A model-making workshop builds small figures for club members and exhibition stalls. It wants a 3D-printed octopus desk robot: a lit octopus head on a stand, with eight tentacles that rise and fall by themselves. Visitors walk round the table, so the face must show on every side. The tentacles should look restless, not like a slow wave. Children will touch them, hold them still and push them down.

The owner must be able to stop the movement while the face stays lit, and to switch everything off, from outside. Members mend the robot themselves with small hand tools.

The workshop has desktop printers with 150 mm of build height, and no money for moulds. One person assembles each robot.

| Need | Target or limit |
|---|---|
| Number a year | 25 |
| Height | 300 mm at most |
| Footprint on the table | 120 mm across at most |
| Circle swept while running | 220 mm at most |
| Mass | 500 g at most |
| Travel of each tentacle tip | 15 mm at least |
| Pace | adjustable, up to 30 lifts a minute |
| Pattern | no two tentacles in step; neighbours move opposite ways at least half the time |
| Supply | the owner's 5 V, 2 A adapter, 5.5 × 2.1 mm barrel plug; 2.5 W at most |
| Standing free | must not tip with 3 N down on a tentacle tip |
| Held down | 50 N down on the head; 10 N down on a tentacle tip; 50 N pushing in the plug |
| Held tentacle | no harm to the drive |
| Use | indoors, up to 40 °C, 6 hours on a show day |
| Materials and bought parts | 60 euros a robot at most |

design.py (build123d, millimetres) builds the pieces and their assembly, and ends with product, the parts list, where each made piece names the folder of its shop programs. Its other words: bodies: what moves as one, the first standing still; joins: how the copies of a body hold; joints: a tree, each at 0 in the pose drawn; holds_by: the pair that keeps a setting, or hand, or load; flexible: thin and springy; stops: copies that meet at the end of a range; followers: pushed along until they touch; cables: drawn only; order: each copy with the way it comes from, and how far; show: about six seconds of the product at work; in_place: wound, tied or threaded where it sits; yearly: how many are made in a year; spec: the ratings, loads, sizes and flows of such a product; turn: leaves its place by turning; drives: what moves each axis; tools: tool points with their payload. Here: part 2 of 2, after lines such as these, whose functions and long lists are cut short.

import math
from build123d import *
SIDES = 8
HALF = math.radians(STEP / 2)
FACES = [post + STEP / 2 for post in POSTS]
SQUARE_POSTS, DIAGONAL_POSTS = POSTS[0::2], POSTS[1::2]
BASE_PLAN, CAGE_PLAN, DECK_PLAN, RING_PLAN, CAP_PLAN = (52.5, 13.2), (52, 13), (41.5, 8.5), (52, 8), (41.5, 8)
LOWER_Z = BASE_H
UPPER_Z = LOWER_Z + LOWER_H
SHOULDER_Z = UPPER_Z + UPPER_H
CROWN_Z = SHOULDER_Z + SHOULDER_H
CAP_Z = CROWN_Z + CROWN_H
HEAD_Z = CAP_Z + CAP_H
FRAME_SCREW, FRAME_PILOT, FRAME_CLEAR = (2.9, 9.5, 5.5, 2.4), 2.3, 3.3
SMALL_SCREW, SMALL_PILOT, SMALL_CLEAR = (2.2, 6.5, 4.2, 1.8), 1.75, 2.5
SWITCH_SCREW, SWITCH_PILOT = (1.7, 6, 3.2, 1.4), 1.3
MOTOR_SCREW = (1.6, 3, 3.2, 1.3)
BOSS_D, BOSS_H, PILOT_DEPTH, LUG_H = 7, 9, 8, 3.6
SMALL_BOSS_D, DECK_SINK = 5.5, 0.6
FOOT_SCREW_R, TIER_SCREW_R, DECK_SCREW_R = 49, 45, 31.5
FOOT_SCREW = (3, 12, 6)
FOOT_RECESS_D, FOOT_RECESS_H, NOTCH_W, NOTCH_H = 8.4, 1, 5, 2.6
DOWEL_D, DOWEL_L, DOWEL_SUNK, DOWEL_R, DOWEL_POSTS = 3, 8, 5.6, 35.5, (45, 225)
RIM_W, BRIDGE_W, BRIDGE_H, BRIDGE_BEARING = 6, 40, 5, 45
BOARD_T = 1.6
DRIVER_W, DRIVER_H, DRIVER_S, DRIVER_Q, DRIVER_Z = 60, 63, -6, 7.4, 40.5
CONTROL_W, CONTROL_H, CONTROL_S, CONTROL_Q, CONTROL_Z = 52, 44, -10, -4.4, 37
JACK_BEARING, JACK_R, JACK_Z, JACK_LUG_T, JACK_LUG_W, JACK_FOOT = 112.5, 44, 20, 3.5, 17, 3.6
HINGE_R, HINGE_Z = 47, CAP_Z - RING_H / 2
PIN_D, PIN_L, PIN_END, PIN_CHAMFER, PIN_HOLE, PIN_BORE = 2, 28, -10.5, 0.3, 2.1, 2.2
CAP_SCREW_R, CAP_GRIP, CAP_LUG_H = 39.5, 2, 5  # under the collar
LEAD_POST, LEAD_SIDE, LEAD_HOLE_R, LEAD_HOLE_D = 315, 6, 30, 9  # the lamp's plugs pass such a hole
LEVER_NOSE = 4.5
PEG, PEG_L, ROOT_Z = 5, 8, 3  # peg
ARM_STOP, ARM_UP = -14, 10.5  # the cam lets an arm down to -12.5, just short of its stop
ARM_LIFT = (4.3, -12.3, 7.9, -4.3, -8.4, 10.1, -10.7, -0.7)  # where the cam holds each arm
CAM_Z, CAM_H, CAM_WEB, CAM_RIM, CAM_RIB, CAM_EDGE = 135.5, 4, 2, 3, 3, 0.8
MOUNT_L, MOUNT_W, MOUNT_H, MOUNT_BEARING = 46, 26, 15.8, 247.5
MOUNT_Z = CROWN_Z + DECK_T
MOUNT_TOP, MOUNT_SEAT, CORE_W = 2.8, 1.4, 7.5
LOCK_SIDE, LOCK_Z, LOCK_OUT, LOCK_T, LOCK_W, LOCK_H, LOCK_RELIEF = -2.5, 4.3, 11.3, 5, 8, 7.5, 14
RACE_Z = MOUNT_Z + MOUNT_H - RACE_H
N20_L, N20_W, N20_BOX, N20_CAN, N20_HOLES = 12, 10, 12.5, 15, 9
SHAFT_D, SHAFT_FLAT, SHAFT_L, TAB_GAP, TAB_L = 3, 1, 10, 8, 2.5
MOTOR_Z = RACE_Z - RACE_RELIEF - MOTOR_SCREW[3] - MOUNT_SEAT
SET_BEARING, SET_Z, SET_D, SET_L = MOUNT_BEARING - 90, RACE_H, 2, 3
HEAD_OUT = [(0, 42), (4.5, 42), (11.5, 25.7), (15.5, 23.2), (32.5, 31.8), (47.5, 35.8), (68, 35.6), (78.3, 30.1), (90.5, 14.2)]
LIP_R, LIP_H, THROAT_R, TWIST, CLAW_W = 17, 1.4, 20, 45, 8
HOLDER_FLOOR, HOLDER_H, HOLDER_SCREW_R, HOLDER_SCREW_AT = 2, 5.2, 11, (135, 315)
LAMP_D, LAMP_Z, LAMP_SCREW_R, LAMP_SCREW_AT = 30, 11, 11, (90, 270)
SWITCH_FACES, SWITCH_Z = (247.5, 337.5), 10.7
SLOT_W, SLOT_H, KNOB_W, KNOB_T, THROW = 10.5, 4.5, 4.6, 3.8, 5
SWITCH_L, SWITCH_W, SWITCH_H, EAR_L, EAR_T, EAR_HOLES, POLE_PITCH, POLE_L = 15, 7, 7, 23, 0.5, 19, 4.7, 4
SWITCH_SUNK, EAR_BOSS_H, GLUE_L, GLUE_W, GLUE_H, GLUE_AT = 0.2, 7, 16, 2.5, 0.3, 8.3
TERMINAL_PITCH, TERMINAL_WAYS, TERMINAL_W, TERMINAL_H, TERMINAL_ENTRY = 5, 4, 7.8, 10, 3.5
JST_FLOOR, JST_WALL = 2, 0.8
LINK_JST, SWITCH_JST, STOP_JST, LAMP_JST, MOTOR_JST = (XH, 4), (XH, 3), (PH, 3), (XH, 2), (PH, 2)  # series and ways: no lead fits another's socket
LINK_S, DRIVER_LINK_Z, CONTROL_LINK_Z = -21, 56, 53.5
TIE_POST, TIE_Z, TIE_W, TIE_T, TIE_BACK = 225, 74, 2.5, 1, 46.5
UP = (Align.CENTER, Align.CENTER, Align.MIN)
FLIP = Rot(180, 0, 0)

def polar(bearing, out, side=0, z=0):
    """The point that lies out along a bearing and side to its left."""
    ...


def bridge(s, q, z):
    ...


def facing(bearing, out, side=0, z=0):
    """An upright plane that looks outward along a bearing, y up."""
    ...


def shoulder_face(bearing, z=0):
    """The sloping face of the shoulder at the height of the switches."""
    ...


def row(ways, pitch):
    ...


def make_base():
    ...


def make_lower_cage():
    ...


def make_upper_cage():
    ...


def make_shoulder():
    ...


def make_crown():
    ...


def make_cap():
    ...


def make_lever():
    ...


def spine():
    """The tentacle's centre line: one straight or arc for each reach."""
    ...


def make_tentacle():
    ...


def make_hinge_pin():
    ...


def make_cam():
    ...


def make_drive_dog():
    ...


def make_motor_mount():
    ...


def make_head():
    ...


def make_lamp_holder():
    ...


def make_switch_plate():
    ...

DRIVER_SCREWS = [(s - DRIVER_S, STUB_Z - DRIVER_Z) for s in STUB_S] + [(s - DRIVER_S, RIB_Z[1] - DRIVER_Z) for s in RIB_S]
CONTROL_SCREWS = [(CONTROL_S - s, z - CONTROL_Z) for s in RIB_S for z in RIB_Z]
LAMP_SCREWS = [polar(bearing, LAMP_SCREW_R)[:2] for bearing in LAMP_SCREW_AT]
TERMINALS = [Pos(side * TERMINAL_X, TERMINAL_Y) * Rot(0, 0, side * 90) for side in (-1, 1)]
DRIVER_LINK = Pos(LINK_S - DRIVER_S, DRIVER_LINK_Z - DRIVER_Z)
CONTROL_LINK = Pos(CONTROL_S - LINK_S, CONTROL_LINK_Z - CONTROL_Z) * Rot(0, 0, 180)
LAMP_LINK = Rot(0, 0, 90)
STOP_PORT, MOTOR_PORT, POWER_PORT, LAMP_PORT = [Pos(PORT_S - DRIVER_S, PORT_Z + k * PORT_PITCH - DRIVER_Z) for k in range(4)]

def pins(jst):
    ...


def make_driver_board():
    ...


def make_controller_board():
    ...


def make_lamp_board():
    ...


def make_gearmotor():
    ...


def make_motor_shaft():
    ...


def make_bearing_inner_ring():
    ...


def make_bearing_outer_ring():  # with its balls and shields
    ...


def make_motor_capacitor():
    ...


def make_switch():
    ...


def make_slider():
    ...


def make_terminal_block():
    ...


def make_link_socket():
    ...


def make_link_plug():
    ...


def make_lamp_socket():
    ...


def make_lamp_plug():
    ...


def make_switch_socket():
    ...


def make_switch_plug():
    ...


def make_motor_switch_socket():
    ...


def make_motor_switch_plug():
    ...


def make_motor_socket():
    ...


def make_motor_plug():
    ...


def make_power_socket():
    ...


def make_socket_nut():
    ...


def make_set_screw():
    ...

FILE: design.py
def pan_screw(d, length, head, height, point):
    with BuildPart() as screw:
        with BuildSketch(Plane.XZ) as half:
            Polygon((0, -length), (d / 2 - point / 2, -length), (d / 2, point - length), (d / 2, 0), (head / 2, 0), (head / 2, height), (0, height), align=None)
            fillet(half.vertices().group_by(Axis.Y)[-1].sort_by(Axis.X)[-1], height * 0.45)
        revolve(axis=Axis.Z)
        with BuildSketch(Plane.XY.offset(height)):
            Rectangle(head / 2, d / 5)
            Rectangle(d / 5, head / 2)
        extrude(amount=-height * 0.6, mode=Mode.SUBTRACT)
    return screw.part


def make_frame_screw():
    return pan_screw(*FRAME_SCREW, 2.3)


def make_small_screw():
    return pan_screw(*SMALL_SCREW, 1.75)


def make_switch_screw():
    return pan_screw(*SWITCH_SCREW, 1.35)


def make_foot_screw():
    d, length, head = FOOT_SCREW
    with BuildPart() as screw:
        with BuildSketch(Plane.XZ):
            Polygon((0, -length), (0.1, -length), (d / 2, 3.6 - length), (d / 2, (d - head) / 2), (head / 2, 0), (0, 0), align=None)
        revolve(axis=Axis.Z)
        with BuildSketch():
            Rectangle(head / 2, d / 5)
            Rectangle(d / 5, head / 2)
        extrude(amount=-1.2, mode=Mode.SUBTRACT)
    return screw.part


def make_motor_screw():
    return pan_screw(*MOTOR_SCREW, 0.2)


def make_dowel():
    with BuildPart() as dowel:
        Cylinder(DOWEL_D / 2, DOWEL_L, align=UP)
        chamfer(dowel.edges().filter_by(GeomType.CIRCLE), 0.3)
    return dowel.part


def make_cable_tie():
    reach, half = CAGE_PLAN[0], CAGE_PLAN[1] / 2
    back = half - (reach - TIE_BACK) * math.tan(HALF)
    with BuildPart() as tie:
        with BuildSketch():
            Polygon((reach, -half), (reach, half), (TIE_BACK, back), (TIE_BACK, -back), align=None)
            offset(amount=TIE_T)
            with Locations(Pos(reach + 1, -half - 2) * Rot(0, 0, -65)):
                Rectangle(15, TIE_T, align=(Align.MIN, Align.CENTER))
        extrude(amount=TIE_W / 2, both=True)
        with Locations(Pos(reach + 0.6, -half - 2.2) * Rot(0, 0, -65)):
            Box(3.6, 3.6, 4.6)
        with BuildSketch():
            Polygon((reach, -half), (reach, half), (TIE_BACK, back), (TIE_BACK, -back), align=None)
        extrude(amount=TIE_W, both=True, mode=Mode.SUBTRACT)
    return tie.part


# Places
ON_BOARD = Pos(0, 0, BOARD_T)
PLUGGED = Pos(0, 0, JST_FLOOR)
ARMS = [Rot(0, 0, bearing) * Pos(HINGE_R, 0, HINGE_Z) * Rot(0, -lift, 0) for bearing, lift in zip(FACES, ARM_LIFT)]
ROOTS = [arm * Pos(LEVER_NOSE, 0, ROOT_Z) for arm in ARMS]
MOTOR = Pos(0, 0, MOTOR_Z) * Rot(0, 0, MOUNT_BEARING)
PLATES = [shoulder_face(bearing, SHOULDER_Z).location for bearing in SWITCH_FACES]
SWITCHES = [place * Pos(0, 0, -SWITCH_SUNK) for place in PLATES]
DRIVER = facing(BRIDGE_BEARING - 90, DRIVER_Q, DRIVER_S, DRIVER_Z).location
CONTROL = facing(BRIDGE_BEARING + 90, -CONTROL_Q, -CONTROL_S, CONTROL_Z).location
LAMP = Pos(0, 0, HEAD_Z + LAMP_Z)
JACK = facing(JACK_BEARING, JACK_R, 0, JACK_Z).location
LINKS = [DRIVER * ON_BOARD * DRIVER_LINK, CONTROL * ON_BOARD * CONTROL_LINK]
BLOCKS = [DRIVER * ON_BOARD * place for place in TERMINALS]
LAMP_SOCKETS = [LAMP * ON_BOARD * LAMP_LINK, DRIVER * ON_BOARD * LAMP_PORT]
SWITCH_SOCKET = DRIVER * ON_BOARD * POWER_PORT
STOP_SOCKET = DRIVER * ON_BOARD * STOP_PORT
MOTOR_SOCKET = DRIVER * ON_BOARD * MOTOR_PORT


def copies(piece, first, last):
    return [f"{piece}-{k}" for k in range(first, last + 1)]


def spot(place, x, y, z):
    return tuple((place * Pos(x, y, z)).position)


def wire(d, colour, start, way_points, end):
    """A wire from one terminal to another. A terminal is (point, way out of it)."""
    points = [Vector(start[0]), *map(Vector, way_points), Vector(end[0])]
    ways = [Vector(start[1]), *((c - b).normalized() + (b - a).normalized() for a, b, c in zip(points, points[1:], points[2:])), -Vector(end[1])]
    return {"d": d, "finish": f"{colour} plastic", "through": [["frame", list(p), list(w.normalized())] for p, w in zip(points, ways)]}


def terminal_at(place, point, way):
    return spot(place, *point), Vector(spot(place, *way)) - place.position


def plug_ways(socket, jst):
    """The terminals of the plug in a socket."""
    return [terminal_at(socket * PLUGGED, (x, 0, jst[0][-1] - 2), (0, 0, 1)) for x in pins(jst)]


INLET_WAYS = [terminal_at(BLOCKS[0], (x, 1, TERMINAL_ENTRY), (0, -1, 0)) for x in row(TERMINAL_WAYS, TERMINAL_PITCH)[2:]]
POLES = [[terminal_at(place, (x, 0, -SWITCH_H - POLE_L), (0, 0, -1)) for x in row(3, POLE_PITCH)] for place in SWITCHES]
JACK_TABS = [terminal_at(JACK, (0, y, -13), (0, 0, -1)) for y in (2.2, -2.2)]
MOTOR_TABS = [terminal_at(MOTOR, (0, y, -N20_BOX - N20_CAN - TAB_L), (0, 0, -1)) for y in row(2, TAB_GAP)]
LINK_PINS = [plug_ways(place, LINK_JST) for place in LINKS]
LAMP_PINS = [plug_ways(place, LAMP_JST) for place in LAMP_SOCKETS]
SWITCH_PINS = plug_ways(SWITCH_SOCKET, SWITCH_JST)
STOP_PINS = plug_ways(STOP_SOCKET, STOP_JST)
MOTOR_PINS = plug_ways(MOTOR_SOCKET, MOTOR_JST)


def under_tie(side):
    """Two way points, going up, between the post and the cable tie."""
    return [polar(TIE_POST, TIE_BACK + 1, side, TIE_Z + z) for z in (-3, 4)]


def power_lead(way):
    """From its plug round the left edge of the driver board, under the tie and up to the power switch."""
    tie = under_tie(-2.4 + 2.1 * way)
    return wire(1.6, "red", SWITCH_PINS[way], [
        bridge(-20 + way, 26.5 + 2.2 * way, 38.5), bridge(-30 - way, 26.5 + 2 * way, 42.5), bridge(-38 - 2 * way, 14 + way, 46), bridge(-41.5 - way, -1 + 2.3 * way, 52 + way), bridge(-43.5, -2.4 + 2.1 * way, 61), *tie,
        polar(TIE_POST, 41, -2 + 3 * way, 85.5), polar(TIE_POST, 30, 1 + 4 * way, 84.5), polar(SWITCH_FACES[0], 25.5, (way - 1) * POLE_PITCH - 1.5, 91.5)], POLES[0][way])


def lamp_lead(colour, way, side):
    """From its plug round the left edge of the driver board, under the tie, across the shoulder, up outside a post and in under the collar."""
    lane, groove = LEAD_SIDE + 0.6 * side, HEAD_Z - 1
    climb = [(LEAD_HOLE_R, CROWN_Z - 5), (LEAD_HOLE_R, CROWN_Z + 2), (35, 123.5), (45, 128), (51, 139), (53, 152), (51, 160), (43.5, groove - 0.2), (39, groove), (25, groove), (16, groove), (11, groove), (4.5, HEAD_Z + 3)]
    round_board = [(-5, 5.5), (-14, 7.5), (-17.5, 14), (-14, 23), (-6, 27)]
    return wire(1, colour, LAMP_PINS[1][way], [
        bridge(-18.5 + way, 26 + 1.5 * way, 48.5), bridge(-29 - way, 25 + 1.3 * way, 50.5), bridge(-38 - way, 13 + way, 54), bridge(-43, 3.6 + 0.7 * side, 61), *under_tie(2.4 + 0.6 * side),
        polar(TIE_POST + 15, 38, side, 83), polar(270, 24 + side, 0, 88), polar(LEAD_POST, 26 + side, lane - 8, 100),
        *[polar(LEAD_POST, out, lane, height) for out, height in climb],
        *[(x, pins(LAMP_JST)[way], HEAD_Z + up) for x, up in round_board]], LAMP_PINS[0][way])


# Supply: one rail, 5 V and 2 A, from an outside adapter into the power socket; 1.1 A resettable fuse on the driver board.
#   power socket: red from its pin to terminal 3 at the left, black from its sleeve to terminal 4; the other six terminals are spare outlets
#   power switch (left plate): two red wires to the XH-3 plug, behind the fuse
#   gearmotor, 0.3 A at stall and held to 0.125 A by Q3 and R6: red and black to the PH-2 plug; MOSFET Q1 (5.7 A) with flyback diode D1
#   motor switch (right plate): two orange wires to the PH-3 plug (2 A), in the motor's feed
#   lamp board, 0.18 A at 3.2 V behind R8 and R9: purple and black with an XH-2 plug at each end; MOSFET Q2
#   controller board, 0.01 A: four-wire link with 5 V, ground, motor pulse and lamp pulse
# There are no brakes or sensors; either switch stops the drive.
# Motor and switches get their leads before they are fitted. Only these four plugged leads join tower and base.
CABLES = [
    wire(1.6, "red", JACK_TABS[0], [bridge(5, -23.5, 23), bridge(-12, -26, 28), bridge(-24, -27, 44), bridge(-35, -24, 50), bridge(-43.5, -20.5, 47), bridge(-46.5, -20.5, 37), bridge(-45.5, -17, 27),
                                    bridge(-43.5, -9, 24), bridge(-44, -1, 27), bridge(-44.5, 6, 28), bridge(-39.5, 12.3, 28)], INLET_WAYS[0]),
    wire(1.6, "black", JACK_TABS[1], [bridge(5, -23.5, 17.5), bridge(-12, -24, 16), bridge(-34, -17, 17), bridge(-43, -5, 20), bridge(-44, 6, 23), bridge(-39.5, 12.3, 23)], INLET_WAYS[1]),
    power_lead(0),
    power_lead(1),
    *[wire(1.3, colour, MOTOR_PINS[k], [bridge(-17 + 1.8 * k, 25.5 + k, 29), bridge(-22.5 + 1.6 * k, 32, 38), bridge(-22.5 + 1.6 * k, 32, 55), bridge(-17 + 1.6 * k, 27.5, 73), bridge(-7 + 4 * k, 12 + k, 81),
                                        polar(MOUNT_BEARING, 1, 7 * k - 3.5, 87)], MOTOR_TABS[k])
      for k, colour in enumerate(("red", "black"))],
    *[wire(1.3, "orange", STOP_PINS[k], [bridge(-19 + 2.2 * k, 26.5 + k, 19.5), bridge(-25.7 + 1.6 * k, 32, 31), bridge(-25.7 + 1.6 * k, 32.5, 55), bridge(-21 + 1.6 * k, 34, 75 - k), bridge(-6, 28 + k, 83 - 2 * k),
                                              polar(SWITCH_FACES[1], 23.5, (k - 1) * POLE_PITCH - 4, 87 - k), polar(SWITCH_FACES[1], 27, (k - 1) * POLE_PITCH - 0.5, 94)], POLES[1][k])
      for k in range(2)],
    *[wire(1.1, colour, LINK_PINS[0][k], [bridge(LINK_S + x, q, z) for q, z in ((25, 63), (17, 74), (2, 78), (-14, 73), (-22, 61))], LINK_PINS[1][k])
      for k, (colour, x) in enumerate(zip(("red", "orange", "yellow", "black"), pins(LINK_JST)))],
    lamp_lead("purple", 0, -1),
    lamp_lead("black", 1, 1),
]

ARM_NAMES = [f"arm {k + 1}" for k in range(SIDES)]
SWITCH_NAMES = ["power switch", "motor switch"]
GEARMOTOR = "N20 DC gear motor 1000:1, 6 V 0.36 A"
SLIDE_SWITCH = "slide switch SPDT 30 V 2 A, 5 mm throw"
BLACK, WHITE, ORANGE = "#232323 plastic", "#eeeae0 plastic", "#e0780f"
ABOVE, BELOW = [0, 0, 1], [0, 0, -1]
FRONT, REAR = polar(BRIDGE_BEARING - 90, 1), polar(BRIDGE_BEARING + 90, 1)
ARM_WAYS = [polar(bearing, math.cos(math.radians(lift)), 0, math.sin(math.radians(lift))) for bearing, lift in zip(FACES, ARM_LIFT)]
DRIVER_SOCKETS = ["Link socket-1", "Switch socket-1", "Motor switch socket-1", "Lamp socket-2", "Motor socket-1"]
TOWER_PLUGS = ["Switch plug-1", "Motor switch plug-1", "Lamp plug-2", "Motor plug-1"]

if __name__ == "__main__":
    lever, tentacle, hinge_pin = make_lever(), make_tentacle(), make_hinge_pin()
    plate, switch, slider = make_switch_plate(), make_switch(), make_slider()
    terminal, link_socket, link_plug = make_terminal_block(), make_link_socket(), make_link_plug()
    foot_screw, frame_screw, small_screw = make_foot_screw(), make_frame_screw(), make_small_screw()
    lamp_socket, lamp_plug = make_lamp_socket(), make_lamp_plug()
    switch_screw, motor_screw, dowel = make_switch_screw(), make_motor_screw(), make_dowel()
    assembly = Compound(children=[
        Location() * make_base(),  # Base-1
        Pos(0, 0, LOWER_Z) * make_lower_cage(),  # Lower cage-1
        Pos(0, 0, UPPER_Z) * make_upper_cage(),  # Upper cage-1
        Pos(0, 0, SHOULDER_Z) * make_shoulder(),  # Shoulder-1
        Pos(0, 0, CROWN_Z) * make_crown(),  # Crown-1
        Pos(0, 0, CAP_Z) * make_cap(),  # Cap-1
        Pos(0, 0, HEAD_Z) * make_lamp_holder(),  # Lamp holder-1
        Pos(0, 0, HEAD_Z) * make_head(),  # Head-1
        *[arm * lever for arm in ARMS],  # Lever
        *[root * tentacle for root in ROOTS],  # Tentacle
        *[facing(bearing + 90, PIN_END, -HINGE_R, HINGE_Z).location * hinge_pin for bearing in FACES],  # Hinge pin
        Pos(0, 0, MOUNT_Z) * Rot(0, 0, MOUNT_BEARING) * make_motor_mount(),  # Motor mount-1
        MOTOR * make_gearmotor(),  # Gearmotor-1
        Pos(0, 0, MOTOR_Z) * Rot(0, 0, SET_BEARING) * make_motor_shaft(),  # Motor shaft-1
        MOTOR * Pos(0, 0, -N20_BOX - N20_CAN - TAB_L) * make_motor_capacitor(),  # Motor capacitor-1
        *[MOTOR * Pos(0, y, MOUNT_SEAT) * motor_screw for y in row(2, N20_HOLES)],  # Motor screw
        Pos(0, 0, CAM_Z) * make_cam(),  # Cam-1
        Pos(0, 0, RACE_Z) * make_bearing_outer_ring(),  # Bearing outer ring-1
        Pos(0, 0, RACE_Z) * make_bearing_inner_ring(),  # Bearing inner ring-1
        Pos(0, 0, RACE_Z) * Rot(0, 0, SET_BEARING - 90) * make_drive_dog(),  # Drive dog-1
        facing(SET_BEARING, SHAFT_FLAT + SET_L, 0, RACE_Z + SET_Z).location * make_set_screw(),  # Set screw-1
        *[place * plate for place in PLATES],  # Switch plate
        *[place * switch for place in SWITCHES],  # Switch
        *[place * Pos(-THROW / 2, 0, 0) * slider for place in SWITCHES],  # Slider
        DRIVER * make_driver_board(),  # Driver board-1
        CONTROL * make_controller_board(),  # Controller board-1
        LAMP * make_lamp_board(),  # Lamp board-1
        *[place * terminal for place in BLOCKS],  # Terminal block
        *[place * link_socket for place in LINKS],  # Link socket
        *[place * PLUGGED * link_plug for place in LINKS],  # Link plug
        *[place * lamp_socket for place in LAMP_SOCKETS],  # Lamp socket
        *[place * PLUGGED * lamp_plug for place in LAMP_SOCKETS],  # Lamp plug
        SWITCH_SOCKET * make_switch_socket(),  # Switch socket-1
        SWITCH_SOCKET * PLUGGED * make_switch_plug(),  # Switch plug-1
        STOP_SOCKET * make_motor_switch_socket(),  # Motor switch socket-1
        STOP_SOCKET * PLUGGED * make_motor_switch_plug(),  # Motor switch plug-1
        MOTOR_SOCKET * make_motor_socket(),  # Motor socket-1
        MOTOR_SOCKET * PLUGGED * make_motor_plug(),  # Motor plug-1
        JACK * make_power_socket(),  # Power socket-1
        JACK * Pos(0, 0, -JACK_LUG_T) * FLIP * make_socket_nut(),  # Socket nut-1
        Pos(0, 0, TIE_Z) * Rot(0, 0, TIE_POST) * make_cable_tie(),  # Cable tie-1
        *[Pos(polar(post, DOWEL_R, 0, CROWN_Z - DOWEL_SUNK)) * dowel for post in DOWEL_POSTS],  # Dowel
        *[Pos(polar(post, FOOT_SCREW_R, 0, FOOT_RECESS_H + (FOOT_RECESS_D - FOOT_SCREW[2]) / 2)) * FLIP * foot_screw for post in DIAGONAL_POSTS],  # Foot screw
        *[Pos(polar(post, TIER_SCREW_R, 0, UPPER_Z - LUG_H)) * FLIP * frame_screw for post in SQUARE_POSTS],  # Frame screw
        *[Pos(polar(post, TIER_SCREW_R, 0, SHOULDER_Z - LUG_H)) * FLIP * frame_screw for post in DIAGONAL_POSTS],  # Frame screw
        *[Pos(polar(post, DECK_SCREW_R, 0, MOUNT_Z - DECK_SINK)) * frame_screw for post in SQUARE_POSTS],  # Frame screw
        *[DRIVER * Pos(x, y, BOARD_T) * small_screw for x, y in DRIVER_SCREWS],  # Small screw
        *[CONTROL * Pos(x, y, BOARD_T) * small_screw for x, y in CONTROL_SCREWS],  # Small screw
        *[facing(MOUNT_BEARING + turn, MOUNT_W / 2, LOCK_SIDE, MOUNT_Z + LOCK_Z).location * small_screw for turn in (0, 180)],  # Small screw
        *[Pos(polar(bearing, HOLDER_SCREW_R, 0, HEAD_Z + HOLDER_FLOOR)) * small_screw for bearing in HOLDER_SCREW_AT],  # Small screw
        *[LAMP * Pos(x, y, BOARD_T) * small_screw for x, y in LAMP_SCREWS],  # Small screw
        *[Pos(polar(post, CAP_SCREW_R, 0, CAP_Z + CAP_GRIP)) * small_screw for post in SQUARE_POSTS],  # Small screw
        *[place * Pos(x, 0, 0) * switch_screw for place in SWITCHES for x in row(2, EAR_HOLES)],  # Switch screw
    ])

product = {
    "name": "Octopus desk robot",
    "yearly": 25,
    "pieces": {
        "Base": {"folder": "base", "material": "PLA", "finish": WHITE},
        "Lower cage": {"folder": "lower_cage", "material": "PLA", "finish": BLACK},
        "Upper cage": {"folder": "upper_cage", "material": "PLA", "finish": BLACK},
        "Shoulder": {"folder": "shoulder", "material": "PLA", "finish": BLACK},
        "Crown": {"folder": "crown", "material": "PETG", "finish": BLACK},
        "Cap": {"folder": "cap", "material": "PETG", "finish": BLACK},
        "Lamp holder": {"folder": "lamp_holder", "material": "PETG", "finish": WHITE},
        "Head": {"folder": "head", "material": "PETG", "finish": "#e8590c paint"},
        "Lever": {"folder": "lever", "material": "PETG", "finish": "#77787a plastic"},
        "Tentacle": {"folder": "tentacle", "material": "resin", "finish": f"{ORANGE} paint"},
        "Hinge pin": {"folder": "hinge_pin", "material": "brass C360", "finish": "brass"},
        "Motor mount": {"folder": "motor_mount", "material": "PETG", "finish": WHITE},
        "Cam": {"folder": "cam", "material": "PETG", "finish": WHITE},
        "Drive dog": {"folder": "drive_dog", "material": "brass C360", "finish": "brass"},
        "Switch plate": {"folder": "switch_plate", "material": "PLA", "finish": f"{ORANGE} plastic"},
        "Driver board": {"folder": "driver_board", "material": "FR4", "finish": "black plastic"},
        "Controller board": {"folder": "controller_board", "material": "FR4", "finish": "black plastic"},
        "Lamp board": {"folder": "lamp_board", "material": "FR4", "finish": "white plastic"},
        "Gearmotor": {"bought": GEARMOTOR, "material": "steel", "finish": "steel", "grams": 10,
                      "threads": [{"male": False, "d": MOTOR_SCREW[0], "pitch": 0.35, "from": [0, y, 0], "to": [0, y, -2]} for y in row(2, N20_HOLES)]},
        "Motor shaft": {"bought": GEARMOTOR, "material": "steel", "finish": "steel", "grams": 0.7},
        "Motor capacitor": {"bought": "ceramic disc capacitor 100 nF 50 V", "material": "ceramic", "finish": "#c98a3a plastic", "grams": 0.2},
        "Switch": {"bought": SLIDE_SWITCH, "material": "steel", "finish": "blackened steel", "grams": 2},
        "Slider": {"bought": SLIDE_SWITCH, "material": "acetal (POM)", "finish": "black plastic", "grams": 0.3},
        "Terminal block": {"bought": "screw terminal block MX126-5.0, 4 ways, 300 V 10 A", "material": "PA6", "finish": "#1c74c4 plastic", "grams": 4},
        "Link socket": {"bought": "JST XH header B4B-XH-A, 3 A", "material": "PA6", "finish": "white plastic", "grams": 0.5},
        "Link plug": {"bought": "JST XH plug XHP-4, 3 A", "material": "PA6", "finish": "white plastic", "grams": 0.5},
        "Lamp socket": {"bought": "JST XH header B2B-XH-A, 3 A", "material": "PA6", "finish": "white plastic", "grams": 0.3},
        "Lamp plug": {"bought": "JST XH plug XHP-2, 3 A", "material": "PA6", "finish": "white plastic", "grams": 0.3},
        "Switch socket": {"bought": "JST XH header B3B-XH-A, 3 A", "material": "PA6", "finish": "white plastic", "grams": 0.4},
        "Switch plug": {"bought": "JST XH plug XHP-3, 3 A", "material": "PA6", "finish": "white plastic", "grams": 0.4},
        "Motor switch socket": {"bought": "JST PH header B3B-PH-K-S, 2 A", "material": "PA6", "finish": "white plastic", "grams": 0.3},
        "Motor switch plug": {"bought": "JST PH plug PHR-3, 2 A", "material": "PA6", "finish": "white plastic", "grams": 0.3},
        "Motor socket": {"bought": "JST PH header B2B-PH-K-S, 2 A", "material": "PA6", "finish": "white plastic", "grams": 0.2},
        "Motor plug": {"bought": "JST PH plug PHR-2, 2 A", "material": "PA6", "finish": "white plastic", "grams": 0.2},
        "Power socket": {"bought": "JACK 5.5x2.1"},
        "Socket nut": {"bought": "ISO4035 M8x1"},
        "Cable tie": {"bought": "cable tie 2.5 x 100, trimmed", "material": "PA6", "finish": "black plastic", "grams": 0.2, "flexible": True},
        "Dowel": {"bought": "ISO2338 3x8"},
        "Bearing outer ring": {"bought": "BEARING 6801"},
        "Bearing inner ring": {"bought": "BEARING 6801"},
        "Set screw": {"bought": "ISO4026 M2x3"},
        "Motor screw": {"bought": "ISO7045 M1.6x3"},
        "Foot screw": {"bought": "WOOD 3x12", "finish": "blackened steel"},
        "Frame screw": {"bought": "TAPPING 2.9x9.5", "finish": "blackened steel"},
        "Small screw": {"bought": "TAPPING 2.2x6.5", "finish": "blackened steel"},
        "Switch screw": {"bought": "TAPPING 1.7x6", "finish": "blackened steel"},
    },
    "bodies": {
        "frame": ["Base-1"],
        "cam": ["Motor shaft-1", "Drive dog-1", "Set screw-1", "Cam-1", "Bearing inner ring-1"],
        **{name: [f"Lever-{k + 1}", f"Tentacle-{k + 1}"] for k, name in enumerate(ARM_NAMES)},
        **{name: [f"Slider-{k + 1}"] for k, name in enumerate(SWITCH_NAMES)},
    },
    "joins": [
        ["Head-1", "Lamp holder-1", "snap"],  # a twist lock: four claws hold it down, four detents keep it turned
        *[[f"Tentacle-{k + 1}", f"Lever-{k + 1}", "glue"] for k in range(SIDES)],
        *[[plate, "Shoulder-1", "glue"] for plate in copies("Switch plate", 1, 2)],  # hot-melt; they only cover the switches' screws
        ["Bearing outer ring-1", "Motor mount-1", "press"],
        ["Cam-1", "Bearing inner ring-1", "press"],
        ["Motor capacitor-1", "Gearmotor-1", "solder"],
        *[[part, "Driver board-1", "solder"] for part in ("Terminal block-1", "Terminal block-2", *DRIVER_SOCKETS)],
        ["Link socket-2", "Controller board-1", "solder"],
        ["Lamp socket-1", "Lamp board-1", "solder"],
        # the plugs hold by their contacts and the friction lock that they are sold with
        *[[plug, plug.replace("plug", "socket"), "press"] for plug in ("Link plug-1", "Link plug-2", "Lamp plug-1", *TOWER_PLUGS)],
        ["Cable tie-1", "Upper cage-1", "tie"],
    ],
    "joints": [
        {"name": "cam", "type": "hinge", "on": "frame", "moves": "cam", "at": [0, 0, MOTOR_Z], "axis": ABOVE},
        # an arm's range runs from its stop to the top of the cam's stroke; a hand can lift it on to about 60 degrees, and it falls back
        *[{"name": name, "type": "hinge", "on": "frame", "moves": name, "at": polar(bearing, HINGE_R, 0, HINGE_Z), "axis": polar(bearing, 0, -1), "range": [ARM_STOP - lift, ARM_UP - lift]}
          for name, bearing, lift in zip(ARM_NAMES, FACES, ARM_LIFT)],
        *[{"name": name, "type": "slide", "on": "frame", "moves": name, "at": spot(place, 0, 0, 0), "axis": polar(bearing, 0, 1), "range": [0, THROW], "holds_by": [f"Slider-{k + 1}", f"Switch-{k + 1}"]}
          for k, (name, place, bearing) in enumerate(zip(SWITCH_NAMES, SWITCHES, SWITCH_FACES))],
    ],
    "stops": [
        *[{"joint": name, "at": ARM_STOP - lift, "between": [f"Lever-{k + 1}", "Cap-1"]} for k, (name, lift) in enumerate(zip(ARM_NAMES, ARM_LIFT))],
        *[{"joint": name, "at": end, "between": [f"Slider-{k + 1}", f"Switch-{k + 1}"]} for k, name in enumerate(SWITCH_NAMES) for end in (0, THROW)],
    ],
    "followers": [{"joint": name, "between": [f"Lever-{k + 1}", "Cam-1"], "toward": -1} for k, name in enumerate(ARM_NAMES)],
    # The cam needs 0.02 N m and the gearbox bears 0.25. The motor, 0.04 A idle and 0.45 N m at 0.3 A, gives its peak at the driver board's limit of 0.125 A.
    "drives": [{"joint": "cam", "by": ["Gearmotor-1", "Motor shaft-1"], "rated": 0.1, "peak": 0.15, "speed": 60}],
    "tools": [{"on": f"Tentacle-{k + 1}", "at": spot(root, *spine()[-1] @ 1), "payload_kg": 0} for k, root in enumerate(ROOTS)],
    "cables": CABLES,
    "order": [
        {"put": ["Shoulder-1"]},
        *[step for k, place in enumerate(SWITCHES) for way in [list(terminal_at(place, (0, 0, 0), (0, 0, 1))[1])] for step in (
            {"put": [f"Switch-{k + 1}", f"Slider-{k + 1}"], "from": way, "travel": 20},
            {"put": copies("Switch screw", 2 * k + 1, 2 * k + 2), "from": way, "travel": 20},
            {"put": [f"Switch plate-{k + 1}"], "from": way, "travel": 15})],
        {"put": copies("Dowel", 1, 2), "from": ABOVE, "travel": 15},
        {"put": ["Crown-1"], "from": ABOVE, "travel": 20},
        {"put": copies("Frame screw", 9, 12), "from": ABOVE, "travel": 50},
        {"put": ["Upper cage-1"], "from": BELOW, "travel": 20},
        {"put": copies("Frame screw", 5, 8), "from": BELOW, "travel": 45},
        {"put": ["Lower cage-1"], "from": BELOW, "travel": 20},
        {"put": copies("Frame screw", 1, 4), "from": BELOW, "travel": 65},
        # the motor's screws and the set screw go in with a thread locker for plastics
        {"group": "drive", "steps": [
            {"put": ["Gearmotor-1", "Motor shaft-1"]},
            {"put": ["Motor capacitor-1"], "from": BELOW, "travel": 10},
            {"put": ["Motor mount-1"], "from": ABOVE, "travel": 25},
            {"put": copies("Motor screw", 1, 2), "from": ABOVE, "travel": 15},
            {"put": ["Drive dog-1"], "from": ABOVE, "travel": 15},
            {"put": ["Set screw-1"], "from": polar(SET_BEARING, 1), "travel": 40},
            {"put": ["Bearing outer ring-1", "Bearing inner ring-1"], "from": ABOVE, "travel": 15},
            {"put": ["Cam-1"], "from": ABOVE, "travel": 15}]},
        {"put": ["@drive"], "from": ABOVE, "travel": 68},
        *[{"put": [f"Small screw-{9 + k}"], "from": polar(MOUNT_BEARING + turn, 1), "travel": 50} for k, turn in enumerate((0, 180))],
        *[step for k, bearing in enumerate(FACES) for step in (
            {"put": [f"Lever-{k + 1}"], "from": ARM_WAYS[k], "travel": 30},
            {"put": [f"Hinge pin-{k + 1}"], "from": polar(bearing, 0, 1), "travel": 48})],
        {"put": ["Cap-1"], "from": ABOVE, "travel": 20},
        {"put": copies("Small screw", 15, 18), "from": ABOVE, "travel": 22},
        {"put": ["Lamp holder-1"], "from": ABOVE, "travel": 15},
        {"put": copies("Small screw", 11, 12), "from": ABOVE, "travel": 20},
        {"group": "lamp", "steps": [
            {"put": ["Lamp board-1"]},
            {"put": ["Lamp socket-1"], "from": ABOVE, "travel": 10}]},
        {"put": ["@lamp"], "from": ABOVE, "travel": 15},
        {"put": copies("Small screw", 13, 14), "from": ABOVE, "travel": 20},
        {"put": ["Lamp plug-1"], "from": ABOVE, "travel": 12},
        # the power socket's two wires are clamped in their terminals in this group, before the cage covers the screws
        {"group": "electronics", "steps": [
            {"put": ["Base-1"]},
            {"put": ["Power socket-1"], "from": polar(JACK_BEARING, 1), "travel": 25},
            {"put": ["Socket nut-1"], "from": polar(JACK_BEARING, -1), "travel": 14},
            {"group": "driver", "steps": [
                {"put": ["Driver board-1"]},
                {"put": ["Terminal block-1", "Terminal block-2", *DRIVER_SOCKETS], "from": FRONT, "travel": 10}]},
            {"put": ["@driver"], "path": [polar(BRIDGE_BEARING - 90, 5), [0, 0, 65]]},
            {"put": copies("Small screw", 1, 4), "from": FRONT, "travel": 50},
            {"group": "controller", "steps": [
                {"put": ["Controller board-1"]},
                {"put": ["Link socket-2"], "from": REAR, "travel": 10}]},
            {"put": ["@controller"], "path": [polar(BRIDGE_BEARING + 90, 5), [0, 0, 65]]},
            {"put": copies("Small screw", 5, 8), "from": REAR, "travel": 50},
            {"put": ["Link plug-1"], "from": FRONT, "travel": 12},
            {"put": ["Link plug-2"], "from": REAR, "travel": 12}]},
        {"put": ["@electronics"], "from": BELOW, "travel": 75},
        {"put": copies("Foot screw", 1, 4), "from": BELOW, "travel": 20},
        {"put": TOWER_PLUGS, "from": FRONT, "travel": 45},
        {"put": ["Cable tie-1"], "in_place": "tied"},
        *[{"put": [f"Tentacle-{k + 1}"], "from": way, "travel": 20} for k, way in enumerate(ARM_WAYS)],
        {"put": ["Head-1"], "turn": {"at": [0, 0, HEAD_Z], "axis": ABOVE, "angle": TWIST}, "from": ABOVE, "travel": 35},
    ],
    "show": [
        {"light": True, "seconds": 0.5},
        {"move": {"cam": 360}, "seconds": 6, "steady": True},
        {"move": {"motor switch": THROW}, "seconds": 0.5},
    ],
    # The loads are a hand on the head, a knock on a tentacle (5 N there tips the robot), and the plug pushed home.
    "spec": {"grams": 380, "volts": 5, "watts": 2.5, "size": [None, None, HEAD_Z + HEAD_OUT[-1][0]], "loads": [
        {"on": "Head-1", "newtons": 50, "way": BELOW, "at": [0, 0, HEAD_Z + HEAD_OUT[-1][0]]},
        {"on": "Tentacle-7", "newtons": 10, "way": BELOW, "at": spot(ROOTS[6], *spine()[-1] @ 1)},
        {"on": "Power socket-1", "newtons": 50, "way": polar(JACK_BEARING, -1), "at": spot(JACK, 0, 0, 0)}]},
}
